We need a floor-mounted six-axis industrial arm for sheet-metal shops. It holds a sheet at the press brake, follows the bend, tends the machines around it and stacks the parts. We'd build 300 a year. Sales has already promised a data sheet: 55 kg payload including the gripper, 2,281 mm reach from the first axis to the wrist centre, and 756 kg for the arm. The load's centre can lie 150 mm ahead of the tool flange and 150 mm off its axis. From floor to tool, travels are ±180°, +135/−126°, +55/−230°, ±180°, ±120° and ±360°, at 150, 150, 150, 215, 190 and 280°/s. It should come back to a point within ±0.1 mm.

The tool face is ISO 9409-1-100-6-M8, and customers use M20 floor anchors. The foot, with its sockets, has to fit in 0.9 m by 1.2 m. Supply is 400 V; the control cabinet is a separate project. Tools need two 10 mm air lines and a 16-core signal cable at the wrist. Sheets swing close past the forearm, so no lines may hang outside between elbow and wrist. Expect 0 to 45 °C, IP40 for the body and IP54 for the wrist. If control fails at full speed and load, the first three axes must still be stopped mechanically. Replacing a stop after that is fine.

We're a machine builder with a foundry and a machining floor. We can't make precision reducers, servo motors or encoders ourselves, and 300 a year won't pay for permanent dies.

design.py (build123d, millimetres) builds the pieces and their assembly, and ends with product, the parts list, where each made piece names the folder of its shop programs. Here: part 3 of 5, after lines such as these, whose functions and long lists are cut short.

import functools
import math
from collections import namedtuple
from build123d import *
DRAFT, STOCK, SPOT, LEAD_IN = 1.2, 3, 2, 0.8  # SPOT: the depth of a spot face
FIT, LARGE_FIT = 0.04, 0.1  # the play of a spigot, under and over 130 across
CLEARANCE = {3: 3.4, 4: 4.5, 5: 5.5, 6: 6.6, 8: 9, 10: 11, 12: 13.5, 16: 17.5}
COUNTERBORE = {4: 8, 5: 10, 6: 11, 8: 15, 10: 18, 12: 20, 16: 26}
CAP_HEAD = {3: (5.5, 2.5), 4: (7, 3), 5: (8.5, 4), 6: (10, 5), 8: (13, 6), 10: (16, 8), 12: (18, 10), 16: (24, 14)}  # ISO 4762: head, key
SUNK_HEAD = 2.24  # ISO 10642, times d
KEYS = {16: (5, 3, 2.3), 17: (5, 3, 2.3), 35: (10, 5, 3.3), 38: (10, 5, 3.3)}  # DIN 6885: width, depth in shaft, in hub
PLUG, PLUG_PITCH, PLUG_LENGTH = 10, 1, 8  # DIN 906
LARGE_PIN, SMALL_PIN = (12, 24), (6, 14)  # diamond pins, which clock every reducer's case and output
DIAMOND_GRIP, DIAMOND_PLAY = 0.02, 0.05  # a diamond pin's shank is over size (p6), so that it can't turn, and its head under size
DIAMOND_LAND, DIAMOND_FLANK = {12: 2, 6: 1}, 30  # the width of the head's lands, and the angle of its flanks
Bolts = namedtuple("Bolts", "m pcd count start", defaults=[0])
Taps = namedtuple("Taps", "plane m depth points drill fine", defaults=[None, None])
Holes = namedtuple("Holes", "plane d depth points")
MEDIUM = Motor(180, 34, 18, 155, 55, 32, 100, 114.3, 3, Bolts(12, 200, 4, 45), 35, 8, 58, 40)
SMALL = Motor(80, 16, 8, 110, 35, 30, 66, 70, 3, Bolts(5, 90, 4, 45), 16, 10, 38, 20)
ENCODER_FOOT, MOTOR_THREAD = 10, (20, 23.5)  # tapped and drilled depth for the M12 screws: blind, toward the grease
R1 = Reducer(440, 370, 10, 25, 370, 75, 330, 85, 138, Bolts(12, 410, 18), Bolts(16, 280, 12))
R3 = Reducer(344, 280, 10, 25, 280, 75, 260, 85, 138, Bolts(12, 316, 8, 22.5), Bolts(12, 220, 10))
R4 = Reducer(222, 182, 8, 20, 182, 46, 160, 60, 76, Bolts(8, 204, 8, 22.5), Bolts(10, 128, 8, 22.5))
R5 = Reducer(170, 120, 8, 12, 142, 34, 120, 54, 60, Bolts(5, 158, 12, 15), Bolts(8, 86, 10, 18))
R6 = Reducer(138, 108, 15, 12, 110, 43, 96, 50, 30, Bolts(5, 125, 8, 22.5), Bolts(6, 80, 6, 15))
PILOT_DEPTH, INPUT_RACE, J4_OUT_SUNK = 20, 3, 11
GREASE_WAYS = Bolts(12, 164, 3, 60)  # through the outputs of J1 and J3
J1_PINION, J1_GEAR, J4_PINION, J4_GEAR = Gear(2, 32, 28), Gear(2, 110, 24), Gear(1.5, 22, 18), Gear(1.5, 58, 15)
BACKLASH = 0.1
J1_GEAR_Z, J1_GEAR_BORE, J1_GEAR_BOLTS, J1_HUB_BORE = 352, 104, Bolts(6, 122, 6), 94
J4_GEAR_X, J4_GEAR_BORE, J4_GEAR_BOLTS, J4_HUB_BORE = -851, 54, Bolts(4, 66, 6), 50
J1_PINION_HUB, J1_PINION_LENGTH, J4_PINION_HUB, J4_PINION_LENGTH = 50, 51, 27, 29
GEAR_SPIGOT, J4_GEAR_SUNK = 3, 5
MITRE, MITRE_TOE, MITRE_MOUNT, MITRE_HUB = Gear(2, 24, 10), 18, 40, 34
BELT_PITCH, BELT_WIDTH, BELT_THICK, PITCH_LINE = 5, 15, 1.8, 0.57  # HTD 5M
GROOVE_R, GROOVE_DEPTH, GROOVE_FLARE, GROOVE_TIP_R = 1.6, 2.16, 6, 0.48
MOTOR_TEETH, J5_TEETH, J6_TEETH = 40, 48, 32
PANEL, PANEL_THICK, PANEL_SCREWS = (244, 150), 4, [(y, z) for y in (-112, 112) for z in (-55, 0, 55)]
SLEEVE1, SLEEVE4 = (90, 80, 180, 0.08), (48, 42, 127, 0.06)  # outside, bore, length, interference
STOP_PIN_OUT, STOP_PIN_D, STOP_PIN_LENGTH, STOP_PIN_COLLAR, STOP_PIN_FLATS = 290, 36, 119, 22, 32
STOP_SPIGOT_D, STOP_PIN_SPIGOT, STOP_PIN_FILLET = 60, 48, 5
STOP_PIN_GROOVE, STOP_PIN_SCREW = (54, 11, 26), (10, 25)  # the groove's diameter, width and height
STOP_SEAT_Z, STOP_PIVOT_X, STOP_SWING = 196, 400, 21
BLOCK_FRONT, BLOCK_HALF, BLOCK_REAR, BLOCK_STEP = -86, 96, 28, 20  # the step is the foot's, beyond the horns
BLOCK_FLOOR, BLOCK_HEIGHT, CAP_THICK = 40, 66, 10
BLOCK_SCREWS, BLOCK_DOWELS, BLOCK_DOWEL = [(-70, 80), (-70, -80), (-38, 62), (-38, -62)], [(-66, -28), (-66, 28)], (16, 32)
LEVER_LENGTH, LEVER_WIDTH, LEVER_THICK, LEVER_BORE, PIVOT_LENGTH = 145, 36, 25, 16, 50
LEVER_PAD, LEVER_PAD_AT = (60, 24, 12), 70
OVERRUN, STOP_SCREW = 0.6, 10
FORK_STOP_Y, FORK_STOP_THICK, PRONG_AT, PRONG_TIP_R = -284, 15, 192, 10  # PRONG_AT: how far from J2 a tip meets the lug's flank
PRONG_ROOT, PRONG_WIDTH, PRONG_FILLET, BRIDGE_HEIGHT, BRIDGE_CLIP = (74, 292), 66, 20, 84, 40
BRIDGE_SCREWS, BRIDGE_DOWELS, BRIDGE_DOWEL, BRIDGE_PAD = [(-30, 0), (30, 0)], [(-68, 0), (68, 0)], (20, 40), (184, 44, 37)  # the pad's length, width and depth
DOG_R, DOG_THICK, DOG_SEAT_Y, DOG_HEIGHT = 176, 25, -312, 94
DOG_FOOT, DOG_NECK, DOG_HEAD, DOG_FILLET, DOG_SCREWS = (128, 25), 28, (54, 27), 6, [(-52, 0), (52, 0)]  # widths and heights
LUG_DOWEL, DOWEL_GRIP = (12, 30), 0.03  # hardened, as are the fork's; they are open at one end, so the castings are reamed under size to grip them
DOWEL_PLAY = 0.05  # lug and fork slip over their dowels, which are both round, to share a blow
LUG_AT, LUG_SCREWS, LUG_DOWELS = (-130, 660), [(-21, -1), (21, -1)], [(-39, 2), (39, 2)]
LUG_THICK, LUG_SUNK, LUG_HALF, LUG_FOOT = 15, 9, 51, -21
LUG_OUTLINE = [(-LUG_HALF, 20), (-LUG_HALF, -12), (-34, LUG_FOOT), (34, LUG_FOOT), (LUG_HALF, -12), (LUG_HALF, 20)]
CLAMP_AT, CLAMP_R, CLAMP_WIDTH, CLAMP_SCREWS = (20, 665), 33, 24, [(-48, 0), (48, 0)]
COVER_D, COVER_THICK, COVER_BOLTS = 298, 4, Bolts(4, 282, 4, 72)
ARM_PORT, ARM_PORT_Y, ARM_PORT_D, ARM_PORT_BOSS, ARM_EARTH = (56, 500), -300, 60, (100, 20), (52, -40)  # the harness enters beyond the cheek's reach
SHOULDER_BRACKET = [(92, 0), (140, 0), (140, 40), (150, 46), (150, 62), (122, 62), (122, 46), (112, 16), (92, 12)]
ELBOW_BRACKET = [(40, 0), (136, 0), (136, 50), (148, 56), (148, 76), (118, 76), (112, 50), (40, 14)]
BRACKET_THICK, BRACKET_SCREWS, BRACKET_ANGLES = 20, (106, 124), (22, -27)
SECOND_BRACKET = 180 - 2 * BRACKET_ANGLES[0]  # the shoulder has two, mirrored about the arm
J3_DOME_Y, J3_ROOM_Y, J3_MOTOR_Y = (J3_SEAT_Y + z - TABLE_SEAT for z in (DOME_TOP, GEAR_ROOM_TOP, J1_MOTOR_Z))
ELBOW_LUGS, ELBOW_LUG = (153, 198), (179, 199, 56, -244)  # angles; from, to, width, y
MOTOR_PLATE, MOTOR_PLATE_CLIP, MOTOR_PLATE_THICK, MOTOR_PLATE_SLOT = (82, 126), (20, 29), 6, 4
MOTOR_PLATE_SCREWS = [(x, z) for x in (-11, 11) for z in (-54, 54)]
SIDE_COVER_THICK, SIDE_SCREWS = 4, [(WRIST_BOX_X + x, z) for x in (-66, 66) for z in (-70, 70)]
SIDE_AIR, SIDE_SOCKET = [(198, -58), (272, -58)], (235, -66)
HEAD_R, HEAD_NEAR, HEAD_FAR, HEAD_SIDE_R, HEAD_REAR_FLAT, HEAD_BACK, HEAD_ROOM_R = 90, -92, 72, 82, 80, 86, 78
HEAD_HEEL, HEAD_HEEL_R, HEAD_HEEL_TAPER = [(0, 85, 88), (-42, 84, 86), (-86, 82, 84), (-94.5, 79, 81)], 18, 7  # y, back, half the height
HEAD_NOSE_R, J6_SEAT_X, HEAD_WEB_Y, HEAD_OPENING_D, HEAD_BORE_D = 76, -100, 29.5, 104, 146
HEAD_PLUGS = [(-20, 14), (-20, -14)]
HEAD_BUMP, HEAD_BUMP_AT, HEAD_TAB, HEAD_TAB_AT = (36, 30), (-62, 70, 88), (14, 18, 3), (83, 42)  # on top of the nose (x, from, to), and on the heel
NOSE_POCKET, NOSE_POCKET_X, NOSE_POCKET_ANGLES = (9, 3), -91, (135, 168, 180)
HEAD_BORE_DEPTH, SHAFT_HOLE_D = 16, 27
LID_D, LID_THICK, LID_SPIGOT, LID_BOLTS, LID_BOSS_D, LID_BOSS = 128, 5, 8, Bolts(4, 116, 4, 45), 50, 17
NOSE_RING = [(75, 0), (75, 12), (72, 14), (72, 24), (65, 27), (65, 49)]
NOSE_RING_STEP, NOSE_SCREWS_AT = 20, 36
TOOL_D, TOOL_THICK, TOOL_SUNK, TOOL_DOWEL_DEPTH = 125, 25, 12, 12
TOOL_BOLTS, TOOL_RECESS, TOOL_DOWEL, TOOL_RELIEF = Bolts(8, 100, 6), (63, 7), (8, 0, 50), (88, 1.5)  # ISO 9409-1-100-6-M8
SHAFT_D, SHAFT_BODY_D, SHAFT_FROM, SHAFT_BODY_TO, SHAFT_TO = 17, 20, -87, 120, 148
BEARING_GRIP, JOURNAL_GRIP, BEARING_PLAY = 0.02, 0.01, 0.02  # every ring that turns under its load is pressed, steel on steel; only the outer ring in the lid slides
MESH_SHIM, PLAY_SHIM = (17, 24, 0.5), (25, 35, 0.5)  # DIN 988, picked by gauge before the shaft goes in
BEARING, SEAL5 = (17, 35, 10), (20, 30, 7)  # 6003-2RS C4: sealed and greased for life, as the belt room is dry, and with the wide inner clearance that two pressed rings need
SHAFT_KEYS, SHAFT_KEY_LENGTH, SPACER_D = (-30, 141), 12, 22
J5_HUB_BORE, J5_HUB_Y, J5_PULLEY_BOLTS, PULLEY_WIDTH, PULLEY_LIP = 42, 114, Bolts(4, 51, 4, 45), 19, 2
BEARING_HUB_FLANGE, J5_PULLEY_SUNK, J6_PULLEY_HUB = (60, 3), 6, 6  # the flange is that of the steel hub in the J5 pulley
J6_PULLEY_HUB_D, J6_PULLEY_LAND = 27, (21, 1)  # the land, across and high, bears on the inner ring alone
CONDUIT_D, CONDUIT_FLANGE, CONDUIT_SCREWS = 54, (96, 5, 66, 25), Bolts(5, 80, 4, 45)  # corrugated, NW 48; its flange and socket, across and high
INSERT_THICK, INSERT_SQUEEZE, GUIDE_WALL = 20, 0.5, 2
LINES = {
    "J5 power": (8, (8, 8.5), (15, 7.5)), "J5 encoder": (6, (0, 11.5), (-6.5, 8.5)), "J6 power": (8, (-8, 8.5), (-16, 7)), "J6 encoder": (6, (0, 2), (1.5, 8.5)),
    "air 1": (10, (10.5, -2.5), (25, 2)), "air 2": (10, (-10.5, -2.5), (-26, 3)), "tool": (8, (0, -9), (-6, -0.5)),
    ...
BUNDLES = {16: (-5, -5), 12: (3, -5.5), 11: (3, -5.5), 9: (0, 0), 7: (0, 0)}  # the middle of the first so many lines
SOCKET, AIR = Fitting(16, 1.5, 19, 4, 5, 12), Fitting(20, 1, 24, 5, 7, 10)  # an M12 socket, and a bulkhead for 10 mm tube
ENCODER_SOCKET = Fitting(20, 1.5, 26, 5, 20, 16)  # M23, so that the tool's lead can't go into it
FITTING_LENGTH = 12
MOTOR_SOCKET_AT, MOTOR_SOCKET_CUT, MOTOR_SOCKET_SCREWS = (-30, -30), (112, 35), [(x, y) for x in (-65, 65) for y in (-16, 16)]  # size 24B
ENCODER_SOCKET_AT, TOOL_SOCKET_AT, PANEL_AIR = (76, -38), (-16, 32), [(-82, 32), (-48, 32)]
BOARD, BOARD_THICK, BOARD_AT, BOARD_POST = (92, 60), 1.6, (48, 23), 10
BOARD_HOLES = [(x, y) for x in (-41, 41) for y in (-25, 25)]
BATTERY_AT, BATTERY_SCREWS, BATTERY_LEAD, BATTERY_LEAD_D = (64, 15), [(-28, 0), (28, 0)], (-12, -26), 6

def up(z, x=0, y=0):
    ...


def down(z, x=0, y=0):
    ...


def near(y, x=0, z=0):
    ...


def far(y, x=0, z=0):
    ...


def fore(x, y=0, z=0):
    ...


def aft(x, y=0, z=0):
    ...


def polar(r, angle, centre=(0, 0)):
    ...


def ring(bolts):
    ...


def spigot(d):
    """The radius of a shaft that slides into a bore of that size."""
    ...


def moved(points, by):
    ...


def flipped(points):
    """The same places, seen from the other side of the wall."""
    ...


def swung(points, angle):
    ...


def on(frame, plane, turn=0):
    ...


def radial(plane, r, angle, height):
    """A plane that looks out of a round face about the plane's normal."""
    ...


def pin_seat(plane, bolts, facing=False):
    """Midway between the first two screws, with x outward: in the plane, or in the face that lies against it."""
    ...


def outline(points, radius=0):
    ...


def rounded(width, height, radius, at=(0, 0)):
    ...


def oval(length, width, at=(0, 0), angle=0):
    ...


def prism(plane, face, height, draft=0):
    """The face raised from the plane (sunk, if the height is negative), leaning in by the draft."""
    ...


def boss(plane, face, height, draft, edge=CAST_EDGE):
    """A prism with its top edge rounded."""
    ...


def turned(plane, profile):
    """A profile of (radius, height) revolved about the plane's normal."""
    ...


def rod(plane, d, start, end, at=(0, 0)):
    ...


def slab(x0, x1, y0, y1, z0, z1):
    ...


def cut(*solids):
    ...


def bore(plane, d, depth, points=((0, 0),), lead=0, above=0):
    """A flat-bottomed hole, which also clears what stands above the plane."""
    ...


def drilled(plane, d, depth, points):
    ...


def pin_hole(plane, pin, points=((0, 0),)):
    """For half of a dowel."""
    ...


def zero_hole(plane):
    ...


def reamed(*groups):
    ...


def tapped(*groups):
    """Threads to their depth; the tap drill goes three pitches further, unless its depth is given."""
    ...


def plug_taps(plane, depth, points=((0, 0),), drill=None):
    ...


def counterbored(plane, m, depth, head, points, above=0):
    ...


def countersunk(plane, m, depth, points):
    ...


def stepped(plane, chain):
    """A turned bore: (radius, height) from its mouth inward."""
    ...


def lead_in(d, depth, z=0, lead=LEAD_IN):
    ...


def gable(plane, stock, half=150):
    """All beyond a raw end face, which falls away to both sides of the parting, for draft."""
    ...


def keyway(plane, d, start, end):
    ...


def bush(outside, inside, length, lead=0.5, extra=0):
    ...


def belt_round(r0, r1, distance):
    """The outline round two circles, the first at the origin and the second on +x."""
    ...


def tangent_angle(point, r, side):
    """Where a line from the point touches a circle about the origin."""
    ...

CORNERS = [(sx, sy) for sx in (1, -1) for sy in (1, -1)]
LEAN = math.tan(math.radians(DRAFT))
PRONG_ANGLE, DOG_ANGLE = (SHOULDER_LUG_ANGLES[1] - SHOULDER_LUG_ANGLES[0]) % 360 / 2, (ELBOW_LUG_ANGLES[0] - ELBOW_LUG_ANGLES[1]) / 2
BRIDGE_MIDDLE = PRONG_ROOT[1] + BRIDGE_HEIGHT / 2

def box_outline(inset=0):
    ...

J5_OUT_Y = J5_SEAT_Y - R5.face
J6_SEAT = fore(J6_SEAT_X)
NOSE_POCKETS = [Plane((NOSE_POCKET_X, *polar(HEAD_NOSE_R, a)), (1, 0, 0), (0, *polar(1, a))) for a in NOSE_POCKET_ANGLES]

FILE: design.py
@functools.cache
def head_skin():
    with BuildPart() as skin:
        add(turned(far(0), [(0, HEAD_NEAR - STOCK), (HEAD_SIDE_R - 2, HEAD_NEAR - STOCK), (HEAD_SIDE_R + 3, HEAD_NEAR + 7), (HEAD_R - 1.5, HEAD_NEAR + 24), (HEAD_R, 0), (HEAD_R - 1.6, HEAD_FAR + STOCK), (0, HEAD_FAR + STOCK)]))
        for y, back, half in HEAD_HEEL:
            with BuildSketch(near(y)):
                add(outline([(-HEAD_HEEL_R, -half), (back, HEAD_HEEL_TAPER - half), (back, half - HEAD_HEEL_TAPER), (-HEAD_HEEL_R, half)], HEAD_HEEL_R))
        loft(ruled=True)
        add(turned(fore(0), [(0, 20), (HEAD_NOSE_R + 4, 20), (HEAD_NOSE_R + 3, 70), (HEAD_NOSE_R, 86), (HEAD_NOSE_R, -J6_SEAT_X + 6), (0, -J6_SEAT_X + 6)]) & slab(-200, 0, -100, HEAD_FAR + STOCK, -100, 100))
        cut(gable(J6_SEAT, STOCK + 0.5))
        cut(prism(up(-100), outline([(HEAD_REAR_FLAT, HEAD_NEAR - 4), (110, HEAD_NEAR - 4), (110, 80), (HEAD_BACK - 1.5, 80), (HEAD_BACK + 0.2, 0), (HEAD_BACK - 0.6, -40)]), 200))
        x, foot, top = HEAD_BUMP_AT
        add([boss(up(foot, x), oval(*HEAD_BUMP), top - foot, 20), prism(near(0), rounded(*HEAD_TAB, HEAD_TAB_AT), STOCK - HEAD_NEAR - 1, DRAFT)])
    return skin.part


@functools.cache
def head_casting():
    with BuildPart() as casting:
        add(head_skin())
        mouth, seat, web = HEAD_OPENING_D / 2 - STOCK, J5_OUT_Y + STOCK, HEAD_WEB_Y - STOCK
        cut(turned(far(0), [(0, -110), (mouth, -110), (mouth, HEAD_NEAR + 14), (HEAD_ROOM_R - 14, HEAD_NEAR + 16), (HEAD_ROOM_R - 2, HEAD_NEAR + 50), (HEAD_ROOM_R - 2, web - 6), (HEAD_ROOM_R - 8, web), (0, web)]))
        cut(rod(fore(0), R6.pilot - 2 * STOCK, 0, 120) - slab(-72, 0, web, 100, -100, 100))
        cut(turned(far(0), [(0, seat), (R5.out / 2 - STOCK - 1, seat), (R5.out / 2 - STOCK, seat + 18), (HEAD_BORE_D / 2 - STOCK - 1, seat + 18), (HEAD_BORE_D / 2 - STOCK, 90), (0, 90)]))
    return casting.part


J5_SEAT_BORE = lead_in(HEAD_BORE_D, HEAD_BORE_DEPTH) + lead_in(R5.out, HEAD_FAR - HEAD_BORE_DEPTH - J5_OUT_Y, -HEAD_BORE_DEPTH)
SEAL5_BORE = lead_in(SEAL5[1], SEAL5[2], J5_OUT_Y - HEAD_FAR, 0.5) + [(SHAFT_HOLE_D / 2, z - HEAD_FAR) for z in (J5_OUT_Y - SEAL5[2], HEAD_WEB_Y - 5)]
LID_BORE, J6_BORE = lead_in(HEAD_OPENING_D, HEAD_WEB_Y - HEAD_NEAR), lead_in(R6.pilot, R6.back + 1)
HEAD_TAPS = [Taps(near(HEAD_NEAR), LID_BOLTS.m, 9, ring(LID_BOLTS)), Taps(J6_SEAT, R6.case_bolts.m, 15, ring(R6.case_bolts)), plug_taps(aft(HEAD_BACK), 22, HEAD_PLUGS)]
J5_OUT_PIN, J6_CASE_PIN = pin_seat(near(J5_OUT_Y), R5.out_bolts, True), pin_seat(J6_SEAT, R6.case_bolts)
HEAD_HOLES = [Holes(J5_OUT_PIN, SMALL_PIN[0], J5_OUT_Y - HEAD_WEB_Y + 1, [(0, 0)]), pin_hole(J6_CASE_PIN, SMALL_PIN), zero_hole(up(HEAD_R - 0.8, 0, 48)), zero_hole(down(-HEAD_NOSE_R, NOSE_POCKET_X))]


def make_head():
    with BuildPart() as head:
        add(head_casting())
        cut(slab(-200, 200, HEAD_FAR, 90, -120, 120), slab(-200, 200, -110, HEAD_NEAR, -120, 120), rod(J6_SEAT, 180, 0, 9))
        stepped(far(HEAD_FAR), J5_SEAT_BORE + SEAL5_BORE)
        stepped(near(HEAD_NEAR), LID_BORE)
        stepped(J6_SEAT, J6_BORE)
        bore(far(J5_OUT_Y), CLEARANCE[R5.out_bolts.m], J5_OUT_Y - HEAD_WEB_Y, ring(R5.out_bolts))
        for seat in NOSE_POCKETS:
            drilled(seat.offset(1), NOSE_POCKET[0], NOSE_POCKET[1] + 1, [(0, 0)])
        tapped(*HEAD_TAPS)
        reamed(*HEAD_HOLES)
    return head.part


def head_lid_profile():
    r, seat, b, floor = spigot(HEAD_OPENING_D), (BEARING[1] + BEARING_PLAY) / 2, LID_BOSS_D / 2, LID_BOSS - BEARING[2] - PLAY_SHIM[2]
    return [(0, -LID_THICK), (LID_D / 2 - 1, -LID_THICK), (LID_D / 2, 1 - LID_THICK), (LID_D / 2, 0), (r, 0), (r, 2.5), (r - 1.6, 2.5), (r - 1.6, 5.3), (r, 5.3), (r, LID_SPIGOT - LEAD_IN), (r - LEAD_IN, LID_SPIGOT),
            (b, LID_SPIGOT), (b, LID_BOSS - 0.5), (b - 0.5, LID_BOSS), (seat + 0.5, LID_BOSS), (seat, LID_BOSS - 0.5), (seat, floor), (15, floor), (15, 2), (0, 2)]


def make_head_lid():
    with BuildPart() as lid:
        add(turned(Plane.XY, head_lid_profile()))
        countersunk(down(-LID_THICK), LID_BOLTS.m, LID_THICK, ring(LID_BOLTS))
    return lid.part


NOSE_SCREW_SEATS = [Plane((*polar(NOSE_RING[-1][0], a), NOSE_SCREWS_AT), (0, 0, 1), (*polar(1, a), 0)) for a in (90, 210, 330)]


def nose_ring_profile():
    b, room, end = (R6.nose + FIT) / 2, R6.od / 2 + 0.5, NOSE_RING[-1]
    return [*NOSE_RING[:-1], (end[0], end[1] - 1), (end[0] - 1, end[1]), (b, end[1]), (b, NOSE_RING_STEP + LEAD_IN), (b + LEAD_IN, NOSE_RING_STEP), (room, NOSE_RING_STEP), (room, 0)]


def make_nose_ring():
    with BuildPart() as nose:
        add(turned(Plane.XY, nose_ring_profile()))
        for seat in NOSE_SCREW_SEATS:
            bore(seat, 4, 12)
    return nose.part


def tool_flange_profile():
    r, t, pilot, recess, relief = TOOL_D / 2, TOOL_THICK, spigot(R6.bore), TOOL_RECESS[0] / 2, TOOL_RELIEF[0] / 2
    return [(0, -4), (pilot - 0.5, -4), (pilot, -3.5), (pilot, 0), (r - 1, 0), (r, 1), (r, t - 2), (r - 2, t), (relief, t), (relief, t - TOOL_RELIEF[1]), (recess + 0.5, t - TOOL_RELIEF[1]),
            (recess, t - TOOL_RELIEF[1] - 0.5), (recess, t - TOOL_RECESS[1]), (0, t - TOOL_RECESS[1])]


TOOL_TAPS = Taps(up(TOOL_THICK), TOOL_BOLTS.m, 14, ring(TOOL_BOLTS))
J6_OUT_PIN = pin_seat(Plane.XY, R6.out_bolts, True)
TOOL_HOLES = [Holes(up(TOOL_THICK), TOOL_DOWEL[0], TOOL_DOWEL_DEPTH, [TOOL_DOWEL[1:]]), pin_hole(J6_OUT_PIN, SMALL_PIN), zero_hole(radial(Plane.XY, TOOL_D / 2, -90, TOOL_THICK / 2))]


def make_tool_flange():
    with BuildPart() as flange:
        add(turned(Plane.XY, tool_flange_profile()))
        counterbored(up(TOOL_THICK), R6.out_bolts.m, TOOL_THICK, TOOL_SUNK, ring(R6.out_bolts))
        tapped(TOOL_TAPS)
        reamed(*TOOL_HOLES)
    return flange.part


# ================================================================ Stops, lugs and covers
def stop_pin_profile():
    """Its fillet is drawn here as a chamfer."""
    r, seat, top, (d, width, height) = STOP_PIN_D / 2, spigot(STOP_SPIGOT_D), STOP_PIN_SPIGOT, STOP_PIN_GROOVE
    return [(0, top), (seat - 1, top), (seat, top - 1), (seat, height + width / 2), (d / 2, height + width / 2), (d / 2, height - width / 2), (seat, height - width / 2), (seat, 0.5), (seat - 0.5, 0),
            (r + STOP_PIN_FILLET, 0), (r, -STOP_PIN_FILLET), (r, -STOP_PIN_COLLAR), (r - 0.5, -STOP_PIN_COLLAR), (r - 0.5, -STOP_PIN_COLLAR - 2), (r, -STOP_PIN_COLLAR - 2),
            (r, 2 - STOP_PIN_LENGTH), (r - 2, -STOP_PIN_LENGTH), (0, -STOP_PIN_LENGTH)]


def make_stop_pin():
    """Its flats look toward the J1 axis and away from it, where they cost least strength."""
    with BuildPart() as pin:
        add(turned(Plane.XY, stop_pin_profile()))
        with Locations((0, 0, -STOP_PIN_FILLET)):
            Torus(STOP_PIN_D / 2 + STOP_PIN_FILLET, STOP_PIN_FILLET, mode=Mode.SUBTRACT)
        cut(*[Rot(Z=a) * slab(STOP_PIN_FLATS / 2, 30, -20, 20, -STOP_PIN_COLLAR - 1, -STOP_PIN_FILLET - 1) for a in (0, 180)])
    return pin.part


def on_flank(side, along, out=0):
    """A point beside the lever as it lies on one of its pads."""
    return swung([(-along, side * (LEVER_WIDTH / 2 + out))], -side * STOP_SWING)[0]


def lever_room():
    """What the lever sweeps, with its pads; open at both ends."""
    root, mouth = (on_flank(1, along, LEVER_PAD[2]) for along in (LEVER_PAD_AT - LEVER_PAD[0] / 2 - 10, LEVER_LENGTH - 15))
    half = [(BLOCK_REAR + 2 * BLOCK_STEP, root[1]), root, mouth]
    return outline(half + flipped(half)[::-1])


def block_outline(step=0):
    """Its rear corners are cut off at 45 degrees."""
    half = [(BLOCK_FRONT, BLOCK_HALF), (48 + step - BLOCK_HALF, BLOCK_HALF), (BLOCK_REAR + step, 48 - BLOCK_REAR)]
    return outline(half + flipped(half)[::-1], 4)


PIVOT_SEAT = BLOCK_HEIGHT + CAP_THICK + 0.3 - PIVOT_LENGTH
PIVOT_TAP = Taps(up(PIVOT_SEAT), 12, 21, [(0, 0)], PIVOT_SEAT + 1)
BLOCK_HOLES = Holes(down(0), BLOCK_DOWEL[0], BLOCK_DOWEL[1] / 2, BLOCK_DOWELS)


def make_stop_block():
    with BuildPart() as block:
        add([prism(Plane.XY, block_outline(BLOCK_STEP), BLOCK_FLOOR), prism(Plane.XY, block_outline(), BLOCK_HEIGHT)])
        cut(prism(up(BLOCK_FLOOR), lever_room(), BLOCK_HEIGHT))
        bore(up(BLOCK_HEIGHT), CLEARANCE[12], BLOCK_HEIGHT, BLOCK_SCREWS)
        bore(up(BLOCK_FLOOR), LEVER_BORE, BLOCK_FLOOR - PIVOT_SEAT)
        tapped(PIVOT_TAP)
        reamed(BLOCK_HOLES)
    return block.part


def make_stop_cap():
    """It ties the block's horns together, and holds the pivot's upper end."""
    with BuildPart() as cap:
        add(prism(Plane.XY, block_outline(), CAP_THICK))
        bore(up(CAP_THICK), CLEARANCE[12], CAP_THICK, BLOCK_SCREWS)
        bore(up(CAP_THICK), LEVER_BORE, CAP_THICK)
    return cap.part


def lever_outline():
    return oval(LEVER_LENGTH + LEVER_WIDTH, LEVER_WIDTH, (-LEVER_LENGTH / 2, 0))


def make_stop_lever():
    with BuildPart() as lever:
        add(prism(Plane.XY, lever_outline(), LEVER_THICK))
        bore(up(LEVER_THICK), LEVER_BORE, LEVER_THICK)
    return lever.part


def lever_pad_outline():
    return rounded(*LEVER_PAD[:2], 2)


@functools.cache
def make_lever_pad():
    with BuildPart() as pad:
        add(prism(Plane.XY, lever_pad_outline(), LEVER_PAD[2]))
    return pad.part


def fork_stop_outline():
    """About the middle of its bridge. Each prong tapers, so that it yields over half its length."""
    tip = Vector(swung([(-LUG_HALF - PRONG_TIP_R, PRONG_AT)], -PRONG_ANGLE)[0]) - (0, BRIDGE_MIDDLE)
    inner, outer = (Vector(PRONG_ROOT[0] + side * PRONG_WIDTH / 2, -BRIDGE_HEIGHT / 2) for side in (-1, 1))
    start, end = (tip + polar(PRONG_TIP_R, tangent_angle(tuple(root - tip)[:2], PRONG_TIP_R, side)) for root, side in ((inner, 1), (outer, -1)))
    top = BRIDGE_HEIGHT / 2
    with BuildSketch() as sketch:
        with BuildLine():
            Polyline((0, top), (0, -top), inner, start)
            ThreePointArc(start, tip - (0, PRONG_TIP_R), end)
            Polyline(end, outer, (outer.X, top - BRIDGE_CLIP), (outer.X - BRIDGE_CLIP, top), (0, top))
        make_face()
        fillet(sketch.vertices().filter_by(lambda v: v.X > 1 and v.Y > -top - 1), PRONG_FILLET)
        mirror(about=Plane.YZ)
    return sketch.face()


BRIDGE_HOLES = Holes(up(FORK_STOP_THICK), BRIDGE_DOWEL[0] + DOWEL_PLAY, FORK_STOP_THICK + 2, BRIDGE_DOWELS)


def make_shoulder_stop():
    with BuildPart() as stop:
        add(prism(Plane.XY, fork_stop_outline(), FORK_STOP_THICK))
        counterbored(up(FORK_STOP_THICK), STOP_SCREW, FORK_STOP_THICK, STOP_SCREW, BRIDGE_SCREWS)
        reamed(BRIDGE_HOLES)
    return stop.part


DOG_TOP = far(DOG_HEIGHT, 0, DOG_THICK / 2)  # the dog lies flat, with its head toward +y and the side that looks at J3 on top


def dog_outline(stock=0):
    """Foot, neck and head; with stock, as it is cut from the plate."""
    (foot, sole), (head, crown), neck = DOG_FOOT, DOG_HEAD, DOG_NECK / 2
    half = [(foot / 2 + stock, -stock), (foot / 2 + stock, sole), (neck, sole), (neck, DOG_HEIGHT - crown - (head / 2 - neck)), (head / 2, DOG_HEIGHT - crown), (head / 2, DOG_HEIGHT)]
    with BuildSketch() as sketch:
        add(outline(half + [(-x, y) for x, y in half[::-1]]))
        fillet(sketch.vertices().filter_by(lambda v: abs(abs(v.X) - neck) < 0.1), DOG_FILLET)
    return sketch.face()


def dog_wedge():
    """The head seen from above: each of its flanks lies flat on a lug."""
    lug = ELBOW_LUG[2] / 2 - (J3_DOME_Y - DOG_SEAT_Y - DOG_HEIGHT) * LEAN
    half = [((r * math.sin(math.radians(DOG_ANGLE)) - lug) / math.cos(math.radians(DOG_ANGLE)), r - DOG_R - DOG_THICK / 2) for r in (DOG_R - 3, DOG_R + DOG_THICK + 3)]
    return outline(half + [(-x, y) for x, y in half[::-1]])


def make_elbow_stop():
    with BuildPart() as dog:
        add(prism(Plane.XY, dog_outline(), DOG_THICK))
        cut(*[prism(DOG_TOP, waste, -DOG_HEIGHT / 2) for waste in (rounded(DOG_FOOT[0], DOG_THICK + 2, 0) - dog_wedge()).faces()])
        bore(DOG_TOP.offset(DOG_FOOT[1] - DOG_HEIGHT), CLEARANCE[STOP_SCREW], DOG_FOOT[1], DOG_SCREWS)
    return dog.part


LUG_HOLES = [Holes(up(LUG_THICK), LUG_DOWEL[0] + DOWEL_PLAY, LUG_THICK + 2, LUG_DOWELS), zero_hole(near(LUG_FOOT, 0, LUG_THICK / 2))]


def lug_outline():
    return outline(LUG_OUTLINE, 5)


def make_shoulder_lug():
    with BuildPart() as lug:
        add(prism(Plane.XY, lug_outline(), LUG_THICK))
        counterbored(up(LUG_THICK), 10, LUG_THICK, LUG_SUNK, LUG_SCREWS)
        reamed(*LUG_HOLES)
    return lug.part


BRACKET_HOLES = [(r, 0) for r in BRACKET_SCREWS]
SHOULDER_COVER_HOLES = BRACKET_HOLES + swung(BRACKET_HOLES, SECOND_BRACKET)


def make_hub_cover(bracket_holes=BRACKET_HOLES):
    with BuildPart() as cover:
        add(rod(Plane.XY, COVER_D, 0, COVER_THICK))
        countersunk(up(COVER_THICK), COVER_BOLTS.m, COVER_THICK, ring(COVER_BOLTS))
        bore(up(COVER_THICK), CLEARANCE[5], COVER_THICK, bracket_holes)
    return cover.part


def make_shoulder_cover():
    return make_hub_cover(SHOULDER_COVER_HOLES)


def bracket_outline(points):
    return outline(points, 4.2)


BRACKET_TAPS = Taps(near(0, 0, BRACKET_THICK / 2), 5, 10, BRACKET_HOLES)


def hub_bracket(points):
    """Lies flat: x runs out from the hub's axis, y stands up from the cover."""
    with BuildPart() as bracket:
        add(prism(Plane.XY, bracket_outline(points), BRACKET_THICK))
        tapped(BRACKET_TAPS)
    return bracket.part


def make_shoulder_bracket():
    return hub_bracket(SHOULDER_BRACKET)


def make_elbow_bracket():
    return hub_bracket(ELBOW_BRACKET)


SIDE_FITTINGS = {SOCKET: [SIDE_SOCKET], AIR: SIDE_AIR}
PANEL_FITTINGS = {SOCKET: [TOOL_SOCKET_AT], ENCODER_SOCKET: [ENCODER_SOCKET_AT], AIR: PANEL_AIR}


def fitting_hole(fitting):
    return fitting.m + 0.5


def make_side_cover():
    with BuildPart() as cover:
        add(prism(Plane.XY, box_outline(2), SIDE_COVER_THICK))
        countersunk(up(SIDE_COVER_THICK), 4, SIDE_COVER_THICK, SIDE_SCREWS)
        for fitting, points in SIDE_FITTINGS.items():
            bore(up(SIDE_COVER_THICK), fitting_hole(fitting), SIDE_COVER_THICK, points)
    return cover.part


def motor_plate_outline():
    with BuildSketch() as sketch:
        Rectangle(*MOTOR_PLATE)
        corner = [(MOTOR_PLATE[0] / 2 - x, MOTOR_PLATE[1] / 2 - z) for x, z in ((0, 0), (MOTOR_PLATE_CLIP[0], 0), (0, MOTOR_PLATE_CLIP[1]))]
        add([outline([(sx * x, sz * z) for x, z in corner]) for sx, sz in CORNERS], mode=Mode.SUBTRACT)
    return sketch.face()


def motor_plate_slots():
    """They let the motor slide, to tension its belt."""
    return [oval(CLEARANCE[5] + MOTOR_PLATE_SLOT, CLEARANCE[5], p) for p in MOTOR_PLATE_SCREWS]


def make_motor_plate():
    with BuildPart() as plate:
        add(prism(Plane.XY, motor_plate_outline(), MOTOR_PLATE_THICK))
        cut(*[prism(Plane.XY, slot, MOTOR_PLATE_THICK) for slot in motor_plate_slots()])
        bore(up(MOTOR_PLATE_THICK), SMALL.pilot + 0.3, MOTOR_PLATE_THICK)
        bore(up(MOTOR_PLATE_THICK), SMALL.bolts.m, MOTOR_PLATE_THICK, ring(SMALL.bolts))
    return plate.part

PANEL_TAPS = {3: moved(BOARD_HOLES, BOARD_AT), 4: moved(MOTOR_SOCKET_SCREWS, MOTOR_SOCKET_AT) + moved(BATTERY_SCREWS, BATTERY_AT)}


def make_connector_plate():
    with BuildPart() as plate:
        top = up(PANEL_THICK)
        add(prism(Plane.XY, rounded(*PANEL, 6), PANEL_THICK))
        cut(prism(Plane.XY, rounded(*MOTOR_SOCKET_CUT, 3, MOTOR_SOCKET_AT), PANEL_THICK))
        bore(top, CLEARANCE[6], PANEL_THICK, PANEL_SCREWS)
        bore(top, BATTERY_LEAD_D, PANEL_THICK, moved([BATTERY_LEAD], BATTERY_AT))
        for fitting, points in PANEL_FITTINGS.items():
            bore(top, fitting_hole(fitting), PANEL_THICK, points)
        for m, points in PANEL_TAPS.items():
            bore(top, m, PANEL_THICK, points)
    return plate.part


def make_encoder_board():
    with BuildPart() as board:
        add(prism(Plane.XY, rounded(*BOARD, 0), BOARD_THICK))
        bore(up(BOARD_THICK), 3.2, BOARD_THICK, BOARD_HOLES)
    return board.part


def half_tooth(module, pitch_r, r):
    """Half the angle that a 20 degree involute tooth fills at that radius."""
    involute, base = lambda a: math.tan(a) - a, pitch_r * math.cos(math.radians(20))
    return math.degrees((math.pi * module / 2 - BACKLASH) / (2 * pitch_r) + involute(math.radians(20)) - involute(math.acos(min(base / r, 1))))


def gear_outline(gear):
    pitch = gear.module * gear.teeth / 2
    root, tip = pitch - 1.25 * gear.module, pitch + gear.module
    foot = max(root, pitch * math.cos(math.radians(20)))
    at = lambda r, k, side: polar(r, 360 * k / gear.teeth + side * half_tooth(gear.module, pitch, r))
    edges = []
    for k in range(gear.teeth):
        for side in (-1, 1):
            edges.append(Edge.make_three_point_arc(at(foot, k, side), at(pitch, k, side), at(tip, k, side)))
            if foot > root:
                edges.append(Edge.make_line(at(root, k, side), at(foot, k, side)))
        edges += [Edge.make_line(at(tip, k, -1), at(tip, k, 1)), Edge.make_line(at(root, k, 1), at(root, k + 1, -1))]
    return Face(Wire(edges))


def pinion(gear, hub, length, shaft):
    """The hub's end at z = 0, against the motor shaft's collar."""
    with BuildPart() as part:
        add(prism(up(length), gear_outline(gear), -gear.width))
        add(rod(Plane.XY, hub, 0, length - gear.width))
        bore(down(0), shaft, length, lead=0.5)
        keyway(Plane.XY, shaft, 0, length)
    return part.part


def make_j1_pinion():
    return pinion(J1_PINION, J1_PINION_HUB, J1_PINION_LENGTH, MEDIUM.shaft)


def make_j4_pinion():
    return pinion(J4_PINION, J4_PINION_HUB, J4_PINION_LENGTH, SMALL.shaft)


def centre_gear(gear, d, bolts, sunk=0):
    """z = 0 on the reducer's input hub."""
    with BuildPart() as part:
        add(prism(Plane.XY, gear_outline(gear), gear.width))
        bore(down(0), d, gear.width, lead=0.5)
        bore(up(gear.width), CLEARANCE[bolts.m], gear.width, ring(bolts))
        if sunk:
            bore(up(gear.width), COUNTERBORE[bolts.m], sunk, ring(bolts))
    return part.part


def make_j1_centre_gear():
    return centre_gear(J1_GEAR, J1_GEAR_BORE, J1_GEAR_BOLTS)


def make_j4_centre_gear():
    return centre_gear(J4_GEAR, J4_GEAR_BORE, J4_GEAR_BOLTS, J4_GEAR_SUNK)


def sleeve_profile(size, extra=0):
    """Its ground outside is pressed in at one end, and carries a lip seal at the other."""
    outside, inside, length, press = size
    return bush(outside + press, inside, length, 1, extra)


def revolved(profile):
    with BuildPart() as part:
        with BuildSketch(Plane.XZ):
            add(outline(profile))
        revolve(axis=Axis.Z)
    return part.part


def make_j1_sleeve():
    return revolved(sleeve_profile(SLEEVE1))


def make_j4_sleeve():
    return revolved(sleeve_profile(SLEEVE4))


SPACER_FROM = HEAD_NEAR + LID_BOSS


def spacer_profile():
    return bush(SPACER_D, SHAFT_D + 0.2, -MITRE_MOUNT - SPACER_FROM, 0.3)


def make_shaft_spacer():
    return revolved(spacer_profile())


SHAFT_SHOULDER = MESH_SHIM[2] - MITRE_TOE
BEARING_END = SHAFT_BODY_TO + BEARING[2]
JOURNALS = [(SHAFT_D + JOURNAL_GRIP, SHAFT_FROM, SHAFT_SHOULDER), (SHAFT_D + JOURNAL_GRIP, SHAFT_BODY_TO, BEARING_END), (SHAFT_D - BEARING_PLAY, BEARING_END, SHAFT_TO)]


def cross_shaft_profile(extra=0):
    (tight, _, free), body, lead = (d / 2 + extra for d, *_ in JOURNALS), SHAFT_BODY_D / 2, 0.5 + extra
    return [(0, SHAFT_FROM), (tight - lead, SHAFT_FROM), (tight, SHAFT_FROM + lead), (tight, SHAFT_SHOULDER), (body, SHAFT_SHOULDER), (body, SHAFT_BODY_TO - 0.8), (body - 0.4, SHAFT_BODY_TO),
            (tight, SHAFT_BODY_TO), (tight, BEARING_END - 0.3), (free, BEARING_END), (free, SHAFT_TO - lead), (free - lead, SHAFT_TO), (0, SHAFT_TO)]


KEY_TOP = Plane((SHAFT_D / 2, 0, 0), (0, 0, 1), (1, 0, 0))


SHAFT_TAP = Taps(up(SHAFT_TO), 5, 11, [(0, 0)])


def make_cross_shaft():
    with BuildPart() as shaft:
        add(turned(Plane.XY, cross_shaft_profile()))
        width, depth, _ = KEYS[SHAFT_D]
        cut(*[prism(KEY_TOP, oval(SHAFT_KEY_LENGTH, width, (z, 0)), -depth) for z in SHAFT_KEYS])
        tapped(SHAFT_TAP)
    return shaft.part


def pulley_r(teeth):
    return teeth * BELT_PITCH / (2 * math.pi) - PITCH_LINE


def pulley_outline(teeth):
    """HTD 5M: a round floor, flanks that flare, and a radius at each tip."""
    r = pulley_r(teeth)
    floor, flank = Vector(r - GROOVE_DEPTH + GROOVE_R, 0), Vector(polar(1, GROOVE_FLARE))
    out = Vector(polar(1, 90 + GROOVE_FLARE))
    start = floor + out * (GROOVE_R + GROOVE_TIP_R)
    tip = start + flank * (math.sqrt(start.dot(flank) ** 2 - start.length**2 + (r - GROOVE_TIP_R) ** 2) - start.dot(flank))
    half = [tuple(p)[:2] for p in (floor + out * GROOVE_R, tip - out * GROOVE_TIP_R, tip + (tip.normalized() - out).normalized() * GROOVE_TIP_R, tip.normalized() * r)]
    edges = []
    for k in range(teeth):
        a, b, after = (swung(points, 360 * n / teeth) for points, n in ((flipped(half), k), (half, k), (flipped(half), k + 1)))
        edges += [Edge.make_three_point_arc(*a[:0:-1]), Edge.make_line(a[1], a[0]), Edge.make_three_point_arc(a[0], polar(r - GROOVE_DEPTH, 360 * k / teeth), b[0]), Edge.make_line(*b[:2]),
                  Edge.make_three_point_arc(*b[1:]), Edge.make_three_point_arc(b[3], polar(r, 360 * (k + 0.5) / teeth), after[3])]
    return Face(Wire(edges))


def toothed(teeth, profile):
    """A profile that is turned from toothed bar."""
    return prism(up(-20), pulley_outline(teeth), 80) & turned(Plane.XY, profile)


BEARING_HUB_LENGTH, J6_PULLEY_WIDTH = BEARING_END + PULLEY_LIP - J5_HUB_Y, J6_PULLEY_HUB + PULLEY_WIDTH - 1
J5_PULLEY_WIDTH, J6_PULLEY_BORE = BEARING_HUB_LENGTH, SHAFT_TO + 1 - BEARING_END


def bearing_hub_profile():
    """z = 0 on the reducer's input, which its spigot enters."""
    (d, thick), pilot, seat, w = BEARING_HUB_FLANGE, spigot(J5_HUB_BORE), (BEARING[1] - BEARING_GRIP) / 2, BEARING_HUB_LENGTH
    return [(seat + 0.5, -GEAR_SPIGOT), (pilot - 0.5, -GEAR_SPIGOT), (pilot, 0.5 - GEAR_SPIGOT), (pilot, 0), (d / 2 - 0.3, 0), (d / 2, 0.3), (d / 2, thick), (pilot, thick), (pilot, w - 0.5), (pilot - 0.5, w),
            (15, w), (15, w - PULLEY_LIP), (seat, w - PULLEY_LIP), (seat, 0.5 - GEAR_SPIGOT)]


def make_bearing_hub():
    """Steel, so that the bearing's seat grows no faster than its ring. The pulley's screws clamp its flange."""
    with BuildPart() as hub:
        add(turned(Plane.XY, bearing_hub_profile()))
        bore(down(0), CLEARANCE[J5_PULLEY_BOLTS.m], BEARING_HUB_FLANGE[1], ring(J5_PULLEY_BOLTS))
    return hub.part


def j5_pulley_profile():
    (d, thick), r, b, w = BEARING_HUB_FLANGE, pulley_r(J5_TEETH) + 0.5, J5_HUB_BORE / 2, J5_PULLEY_WIDTH
    return [(d / 2 + 0.5, 0), (r, 0), (r, w), (d / 2, w), (d / 2, w - J5_PULLEY_SUNK), (b, w - J5_PULLEY_SUNK), (b, thick + 0.5), (b + 0.5, thick), (d / 2 + 0.5, thick)]


def make_j5_pulley():
    with BuildPart() as pulley:
        add(toothed(J5_TEETH, j5_pulley_profile()))
        bore(up(J5_PULLEY_WIDTH), CLEARANCE[J5_PULLEY_BOLTS.m], J5_PULLEY_WIDTH, ring(J5_PULLEY_BOLTS))
    return pulley.part


def j6_pulley_profile():
    r, b, w, hub, (land, high) = pulley_r(J6_TEETH) + 0.5, SHAFT_D / 2, J6_PULLEY_WIDTH, J6_PULLEY_HUB_D / 2, J6_PULLEY_LAND
    return [(b + 0.3, 0), (land / 2, 0), (land / 2, high), (hub, high), (hub, J6_PULLEY_HUB), (r, J6_PULLEY_HUB), (r, w), (13, w), (13, J6_PULLEY_BORE), (b, J6_PULLEY_BORE), (b, 0.3)]


def make_j6_pulley():
    with BuildPart() as pulley:
        add(toothed(J6_TEETH, j6_pulley_profile()))
        keyway(Plane.XY, SHAFT_D, 0, J6_PULLEY_WIDTH)
    return pulley.part


# ================================================================ Bought: servo motors. The flange's face is z = 0, the shaft points to +z, the sockets to +y
def motor_section(motor):
    a, b = motor.frame / 2, motor.frame / 2 - motor.notch
    quarter = [(a, -b), (a, b), (b + motor.notch / 3, b), (b, b + motor.notch / 3)]
    return outline([(x * c - y * s, x * s + y * c) for c, s in ((1, 0), (0, 1), (-1, 0), (0, -1)) for x, y in quarter], motor.notch / 16)


def end_screw(motor):
    return 8 if motor.shaft > 20 else 5


def encoder_bolts(motor):
    return Bolts(4, motor.cap - 12, 3, 30)


def power_socket(motor, outlet):
    """Its plane, whose x runs out of the mated plug, and its size."""
    return Plane(on(Location(), Plane((0, motor.frame / 2, -motor.stator - motor.brake / 2), (0, 0, -1), (0, 1, 0)), outlet)), motor.socket


def encoder_socket(motor, outlet):
    return Plane(on(Location(), Plane((0, motor.cap / 2, -motor.stator - motor.brake - motor.encoder / 2), (0, 0, -1), (0, 1, 0)), outlet)), 0.6 * motor.socket


def plug_end(size):
    return 1.4 * size, 0, 0.55 * size


def angled_plug(plane, size):
    """A keyed socket with its low, angled plug on it."""
    length, _, height = plug_end(size)
    add([rod(plane, size, -2, 0.95 * size), plane * rod(aft(0, 0, height), 0.75 * size, 0, length)])


@functools.cache
def make_motor_stator(motor):
    journal = motor.shaft + 6
    with BuildPart() as stator:
        add(prism(Plane.XY, rounded(motor.frame, motor.frame, motor.frame / 13), -motor.flange))
        add(prism(down(-motor.flange), motor_section(motor), motor.stator - motor.flange))
        add(rod(Plane.XY, 2 * spigot(motor.pilot), 0, motor.spigot))
        cut(rod(Plane.XY, journal, -motor.stator, motor.spigot), rod(Plane.XY, 0.52 * motor.frame + 1, 11 - motor.stator, -motor.flange - 7))
        bore(Plane.XY, CLEARANCE[motor.bolts.m], motor.flange, ring(motor.bolts))
    return stator.part


@functools.cache
def make_motor_rotor(motor):
    journal, (width, _, rise), rear = motor.shaft + 6 - FIT, KEYS[motor.shaft], -motor.stator - motor.brake
    with BuildPart() as rotor:
        add(rod(Plane.XY, journal, rear + 4, motor.collar))
        add(turned(Plane.XY, [(0, 0), (motor.shaft / 2, 0), (motor.shaft / 2, motor.reach - 0.5), (motor.shaft / 2 - 0.5, motor.reach), (0, motor.reach)]))
        add(rod(Plane.XY, 0.52 * motor.frame, 11.1 - motor.stator, -motor.flange - 7.1))  # magnets
        add(rod(Plane.XY, 0.6 * motor.frame, -motor.stator - 10, -motor.stator - 5))  # brake disc
        add(rod(Plane.XY, 8, rear - 12, rear + 4))
        add(rod(Plane.XY, 36, rear - 12, rear - 10))  # encoder disc
        add(slab(0, motor.shaft / 2 + rise - 0.3, -width / 2 + 0.01, width / 2 - 0.01, motor.collar + 2, motor.reach - 2))  # key
        bore(up(motor.reach), end_screw(motor), 22)
    return rotor.part


@functools.cache
def make_motor_brake(motor, outlet):
    with BuildPart() as brake:
        add(prism(down(-motor.stator), motor_section(motor), motor.brake))
        cut(rod(down(-motor.stator), 0.6 * motor.frame + 4, 0, 10.2), rod(down(-motor.stator), motor.shaft + 8, 0, motor.brake))
        angled_plug(*power_socket(motor, outlet))
        bore(down(-motor.stator - motor.brake), encoder_bolts(motor).m, 10, flipped(ring(encoder_bolts(motor))))
    return brake.part


@functools.cache
def make_motor_encoder(motor, outlet):
    rear = down(-motor.stator - motor.brake)
    with BuildPart() as encoder:
        add(turned(rear, [(22, 0), (motor.cap / 2, 0), (motor.cap / 2, motor.encoder - 5), (motor.cap / 2 - 5, motor.encoder), (0, motor.encoder), (0, 15), (22, 15)]))
        angled_plug(*encoder_socket(motor, outlet))
        counterbored(rear.offset(motor.encoder), encoder_bolts(motor).m, motor.encoder, motor.encoder - ENCODER_FOOT, flipped(ring(encoder_bolts(motor))))
    return encoder.part


# ================================================================ Bought: reducers, each with its main bearing inside
def seal_groove(reducer):
    """The O-ring on the pilot, or on the nose if that is what is seated: its cord, its middle and the groove's radius."""
    cord = 3 if reducer.pilot > 190 else 2
    if reducer is R4:
        return cord, reducer.flange + 8, reducer.nose / 2 - 0.8 * cord
    return cord, -min(reducer.back, PILOT_DEPTH) / 2 + (0 if reducer.back > 10 else 0.3), reducer.pilot / 2 - 0.8 * cord


def pin_of(reducer):
    return LARGE_PIN if reducer.od > 300 else SMALL_PIN


def race(reducer):
    """The core's radius, the radius of its bearing race, and where the race ends."""
    core = min(reducer.out, reducer.pilot - 24) / 2
    return core, core + 4, reducer.flange


@functools.cache
def make_reducer_case(reducer):
    (cord, middle, floor), (core, rim, end) = seal_groove(reducer), race(reducer)
    pilot, nose, fit = spigot(reducer.pilot), spigot(reducer.nose), min(reducer.back, PILOT_DEPTH)
    tail = [(pilot - 9, -fit), (pilot - 9, -reducer.back)] if reducer.back > fit else []
    with BuildPart() as case:
        add(turned(Plane.XY, [(core, -reducer.back), (core, 2), (rim, 2), (rim, end), (core, end), (core, reducer.front - 6), (reducer.out / 2 + 0.5, reducer.front - 6), (reducer.out / 2 + 0.5, reducer.front),
                              (nose, reducer.front), (nose, reducer.flange), (reducer.od / 2, reducer.flange), (reducer.od / 2, 0), (pilot, 0), (pilot, -fit), *tail]))
        cut(turned(up(middle), [(floor, -0.7 * cord), (floor + cord, -0.7 * cord), (floor + cord, 0.7 * cord), (floor, 0.7 * cord)]))
        bore(up(reducer.flange), CLEARANCE[reducer.case_bolts.m], reducer.flange, ring(reducer.case_bolts))
        bore(pin_seat(up(reducer.flange), reducer.case_bolts), pin_of(reducer)[0], reducer.flange)
    return case.part


@functools.cache
def make_reducer_output(reducer):
    core, rim, end = (v - 0.03 for v in race(reducer))
    out, m = spigot(reducer.out), reducer.out_bolts.m
    with BuildPart() as output:
        add(turned(Plane.XY, [(reducer.bore / 2, -reducer.back), (core, -reducer.back), (core, 2.03), (rim, 2.03), (rim, end), (core, end), (core, reducer.front - 5), (out, reducer.front - 5),
                              (out, reducer.face - 0.5), (out - 0.5, reducer.face), (reducer.bore / 2, reducer.face)]))
        cut(rod(Plane.XY, reducer.bore + 2 * INPUT_RACE, INPUT_RACE - 0.03, 3 * INPUT_RACE + 0.03))
        if reducer is R4:
            counterbored(down(-reducer.back), m, reducer.back + reducer.face, J4_OUT_SUNK, ring(reducer.out_bolts))
        else:
            bore(up(reducer.face), m, 2 * m + 2, ring(reducer.out_bolts))
        reamed(pin_hole(pin_seat(up(reducer.face), reducer.out_bolts), pin_of(reducer)))
        if reducer in (R1, R3):
            bore(up(reducer.face), GREASE_WAYS.m, reducer.back + reducer.face, ring(GREASE_WAYS))
    return output.part


def input_core(reducer, end):
    """The input runs in a bearing of the unit, whose race keeps it in."""
    add([rod(Plane.XY, reducer.bore - 0.06, end, reducer.front - 8), rod(Plane.XY, reducer.bore + 2 * INPUT_RACE - 0.06, INPUT_RACE, 3 * INPUT_RACE)])


def make_hollow_input(reducer, end, inside, pilot, bolts):
    """The input hub of a hollow reducer, which carries a gear or a pulley at z = end."""
    with BuildPart() as hub:
        input_core(reducer, end)
        if pilot:
            add(rod(Plane.XY, pilot - FIT, end - GEAR_SPIGOT, end))
        cut(rod(Plane.XY, inside, end - GEAR_SPIGOT, reducer.front))
        bore(down(end), bolts.m, 3 * bolts.m, ring(bolts))
    return hub.part


def make_input_gear(reducer, motor, gap):
    """The input gear of a solid reducer, bored for the motor, whose flange lies gap behind z = 0."""
    floor = motor.reach - gap + 1
    with BuildPart() as gear:
        input_core(reducer, motor.collar - gap)
        cut(rod(Plane.XY, motor.shaft, -gap, floor), rod(Plane.XY, CLEARANCE[8], floor, floor + 11), rod(Plane.XY, COUNTERBORE[8] + 3, floor + 11, reducer.front))
        keyway(Plane.XY, motor.shaft, -gap, floor)
    return gear.part


def make_j6_input():
    width, _, rise = KEYS[SHAFT_D]
    with BuildPart() as shaft:
        input_core(R6, J6_SEAT_X + MITRE_MOUNT)
        add(rod(Plane.XY, SHAFT_D, J6_SEAT_X + MITRE_TOE + 1, 0))
        add(slab(0, SHAFT_D / 2 + rise - 0.3, -width / 2 + 0.01, width / 2 - 0.01, J6_SEAT_X + MITRE_TOE + 3, J6_SEAT_X + MITRE_MOUNT - 2))
    return shaft.part


# ================================================================ Bought: stock drive parts
HUB_SCREW = 4
MITRE_SCREW_SEAT = Plane((-MITRE_HUB / 2, 0, MITRE_MOUNT - 6), (0, 0, 1), (-1, 0, 0))
MOTOR_PULLEY_LENGTH, MOTOR_PULLEY_HUB = 40, 33
PULLEY_SCREW_SEAT = Plane((-MOTOR_PULLEY_HUB / 2, 0, PULLEY_WIDTH + 3), (0, 0, 1), (-1, 0, 0))


@functools.cache
def make_mitre_gear():
    """The pitch cone's apex at the origin."""
    pitch = MITRE.module * MITRE.teeth / 2
    cone = pitch * math.sqrt(2)
    heel, toe = Plane((0, 0, 2 * pitch), (1, 0, -1), (1, 0, 1)), 1 - MITRE.width / cone
    radii = [cone + k * MITRE.module for k in (-1.5, -0.9, -0.4, 0, 0.5, 1)]
    flank = [polar(r, half_tooth(MITRE.module, cone, r) - 0.1) for r in radii]
    points = [heel.from_local_coords(p) for p in flank + flipped(flank)[::-1]]
    tooth = Solid.make_loft([Wire.make_polygon(points), Wire.make_polygon([p * toe for p in points])], ruled=True)
    root = heel.from_local_coords((cone - 1.25 * MITRE.module, 0))
    with BuildPart() as gear:
        add(turned(Plane.XY, [(SHAFT_D / 2, MITRE_TOE), (root.X * MITRE_TOE / root.Z, MITRE_TOE), (root.X + 0.3, root.Z + 0.35), (root.X - 2, root.Z + 3), (MITRE_HUB / 2, root.Z + 3), (MITRE_HUB / 2, MITRE_MOUNT), (SHAFT_D / 2, MITRE_MOUNT)]))
        add([Rot(Z=360 * k / MITRE.teeth) * tooth for k in range(MITRE.teeth)])
        keyway(Plane.XY, SHAFT_D, 0, MITRE_MOUNT)
        bore(MITRE_SCREW_SEAT, HUB_SCREW, 10)
    return gear.part


@functools.cache
def make_motor_pulley():
    r = pulley_r(MOTOR_TEETH)
    with BuildPart() as pulley:
        add([prism(Plane.XY, pulley_outline(MOTOR_TEETH), PULLEY_WIDTH), rod(Plane.XY, MOTOR_PULLEY_HUB, 0, MOTOR_PULLEY_LENGTH)])
        add([rod(up(z), 2 * r + 6, 0, 1) for z in (0, PULLEY_WIDTH - 1)])
        bore(down(0), SMALL.shaft, MOTOR_PULLEY_LENGTH)
        keyway(Plane.XY, SMALL.shaft, 0, MOTOR_PULLEY_LENGTH)
        bore(PULLEY_SCREW_SEAT, HUB_SCREW, 10)
    return pulley.part


def make_belt(teeth, distance):
    r0, r1 = pulley_r(teeth), pulley_r(MOTOR_TEETH)
    with BuildPart() as belt:
        add(prism(Plane.XY, belt_round(r0 + BELT_THICK, r1 + BELT_THICK, distance), BELT_WIDTH))
        cut(prism(Plane.XY, belt_round(r0, r1, distance), BELT_WIDTH))
    return belt.part


@functools.cache
def make_bearing_ring(outer):
    """The row of balls is drawn as a ridge in the outer ring"""
    (inside, outside, width), gap = BEARING, 0 if outer else 0.03
    with BuildPart() as race_ring:
        add(turned(Plane.XY, bush(outside, 22.9, width, 0.3) if outer else bush(22.8, inside, width, 0.3)))
        add(turned(up(width / 2), [(10.6 - gap, -1.5 - gap), (12, -1.5 - gap), (12, 1.5 + gap), (10.6 - gap, 1.5 + gap)]), mode=Mode.ADD if outer else Mode.SUBTRACT)
    return race_ring.part


def make_lip_seal(size):
    """DIN 3760: a cased outside, and a lip that is drawn a little into its shaft."""
    r, rim, t = size[0] / 2, size[1] / 2, size[2]
    return revolved([(rim, 0), (rim, t), (r + 1, t), (r - 0.1, 0.4 * t), (r + 1, 0.2 * t), (r + 2, t - 1.5), (rim - 1.5, t - 1.5), (rim - 1.5, 0)])


@functools.cache
def make_o_ring(inside, cord):
    with BuildPart() as seal:
        Torus((inside + cord) / 2, cord / 2)
    return seal.part


@functools.cache
def make_key():
    width = KEYS[SHAFT_D][0]
    with BuildPart() as key:
        add(prism(Plane.XY, oval(SHAFT_KEY_LENGTH - 0.1, width - 0.02), width))
    return key.part


@functools.cache
def make_end_washer(d, m, thick):
    with BuildPart() as washer:
        add(rod(Plane.XY, d, 0, thick))
        countersunk(up(thick), m, thick, [(0, 0)])
    return washer.part


@functools.cache
def make_washer(size):
    inside, outside, thick = size
    return revolved([(inside / 2, 0), (outside / 2, 0), (outside / 2, thick), (inside / 2, thick)])


# ================================================================ Bought: fasteners and fittings
def hexagon(across):
    return outline([polar(across / math.sqrt(3), 60 * k) for k in range(6)])


def hex_socket(z, across, depth):
    cut(prism(up(z), hexagon(across), -depth))


def shank(m, length):
    tip = min(0.6, 0.12 * m)
    return [(0, -length), (m / 2 - tip, -length), (m / 2, tip - length)]


@functools.cache
def make_screw(standard, m, length):
    with BuildPart() as screw:
        if standard == "ISO4762":
            r, key = CAP_HEAD[m][0] / 2, CAP_HEAD[m][1]
            add(turned(Plane.XY, [*shank(m, length), (m / 2, 0), (r, 0), (r, 0.9 * m), (r - 0.09 * m, m), (0, m)]))
            hex_socket(m, key, 0.55 * m)
        elif standard == "ISO10642":
            add(turned(Plane.XY, [*shank(m, length), (m / 2, (1 - SUNK_HEAD) * m / 2), (SUNK_HEAD * m / 2, 0), (0, 0)]))
            hex_socket(0, 0.62 * m, 0.44 * m)
        else:
            add(turned(Plane.XY, [*shank(m, length), (m / 2, 0), (0, 0)]))
            hex_socket(0, m / 2, 0.5 * m)
    return screw.part


@functools.cache
def make_dowel(d, length):
    return revolved([(0, 0), (d / 2 - 0.6, 0), (d / 2, 0.6), (d / 2, length - 0.6), (d / 2 - 0.6, length), (0, length)])


@functools.cache
def make_diamond_pin(d, length, head):
    """The head touches its hole with two lands only, at +y and -y: it clocks, and gives way along x, where the spigot or the round dowel lies."""
    land = DIAMOND_LAND[d] / 2
    half = [(land, -d / 2), (land + d / 2 * math.tan(math.radians(DIAMOND_FLANK)), 0), (land, d / 2)]
    with BuildPart() as pin:
        add(make_dowel(d - DIAMOND_PLAY, length))
        add(prism(Plane.XY, outline([*half, *swung(half, 180)]), length), mode=Mode.INTERSECT)
        add(make_dowel(d + DIAMOND_GRIP, length - head))
    return pin.part


@functools.cache
def make_grease_plug():
    with BuildPart() as plug:
        add(turned(Plane.XY, [*shank(PLUG, PLUG_LENGTH), (PLUG / 2, 0), (0, 0)]))
        hex_socket(0, 5, 4)
    return plug.part


def make_grease_nipple():
    with BuildPart() as nipple:
        add(turned(Plane.XY, [*shank(PLUG, PLUG_LENGTH), (PLUG / 2, 0.5), (3, 3.5), (2.4, 7), (3.25, 9), (2, 11), (0, 11)]))
        add(prism(up(0.5), hexagon(11), 3))
    return nipple.part


def make_pivot_screw():
    r, top = (LEVER_BORE - 0.06) / 2, PIVOT_LENGTH
    with BuildPart() as screw:
        add(turned(Plane.XY, [*shank(12, 18), (6, 0), (r, 0), (r, top), (12, top), (12, top + 10), (11, top + 11), (0, top + 11)]))
        hex_socket(top + 11, 8, 6)
    return screw.part


@functools.cache
def make_fitting(fitting):
    """A panel socket or an air bulkhead; z = 0 on its plate."""
    with BuildPart() as body:
        add([rod(Plane.XY, fitting.m, -FITTING_LENGTH, fitting.head), prism(Plane.XY, hexagon(fitting.flats), 3)])
        bore(up(fitting.head), fitting.bore, fitting.head + FITTING_LENGTH)
    return body.part


@functools.cache
def make_lock_nut(fitting):
    with BuildPart() as nut:
        add(prism(Plane.XY, hexagon(fitting.flats), fitting.nut))
        bore(up(fitting.nut), fitting.m, fitting.nut)
    return nut.part


EARTH_LUG = Vector(22, 0, 3.5)


@functools.cache
def make_ring_terminal():
    with BuildPart() as terminal:
        add([rod(Plane.XY, 12, 0, 1), slab(0, 12, -3, 3, 0, 1), rod(aft(0, 0, EARTH_LUG.Z), 2 * EARTH_LUG.Z - 0.2, 10, EARTH_LUG.X)])
        bore(up(1), 6.4, 1)
    return terminal.part


def make_motor_socket():
    """A rectangular bulkhead housing with its hood, latch pins and gland."""
    w, h = MOTOR_SOCKET_CUT
    with BuildPart() as socket:
        add(prism(Plane.XY, rounded(140, 44, 3), 5))
        add(prism(Plane.XY, rounded(120, 43, 6), 104))
        add(prism(Plane.XY, rounded(w - 1, h - 1, 3), -FITTING_LENGTH))
        add(turned(up(104, -34), [(0, 0), (21, 0), (21, 8), (17, 8), (17, 12), (21, 12), (21, 26), (17, 30), (0, 30)]))
        add(rod(aft(0, 0, 72), 18, -65, 65))
        add([prism(up(16), rounded(*size), 18) for size in ((30, 55, 3, (-44, 0)), (30, 55, 3, (44, 0)))])  # levers
        bore(up(5), CLEARANCE[4], 5, MOTOR_SOCKET_SCREWS)
    return socket.part


CELL = (14.5, 50.5)  # ER14505


def make_cell():
    return revolved([(0, 0), (CELL[0] / 2, 0), (CELL[0] / 2, CELL[1] - 1), (2.7, CELL[1] - 1), (2.7, CELL[1]), (0, CELL[1])])


def lanes(count, flat=0):
    """The diameters and places of the first so many lines, about the middle of their bundle; flat is the share by which it is spread."""
    return {name: (d, tuple((a - middle) * (1 - flat) + b * flat for a, middle, b in zip(places[0], BUNDLES[count], places[-1]))) for name, (d, *places) in list(LINES.items())[:count]}


def gripping(body, holes):
    """Rubber with a hole for each line, which it grips when it is squeezed. The slits to the holes are left out"""
    with BuildPart() as insert:
        add(body)
        cut(*[rod(Plane.XY, d, -INSERT_THICK, INSERT_THICK, place) for d, place in holes])
    return insert.part


def round_insert(d, holes):
    return gripping(rod(Plane.XY, d + 2 * INSERT_SQUEEZE, -INSERT_THICK / 2, INSERT_THICK / 2), holes)


@functools.cache
def make_trunk_insert():
    return round_insert(2 * CLAMP_R, lanes(16).values())


def make_conduit_sleeve():
    return round_insert(2 * CLAMP_R, [(CONDUIT_D, (0, 0))])


def make_arm_insert():
    return round_insert(ARM_PORT_D, lanes(12).values())
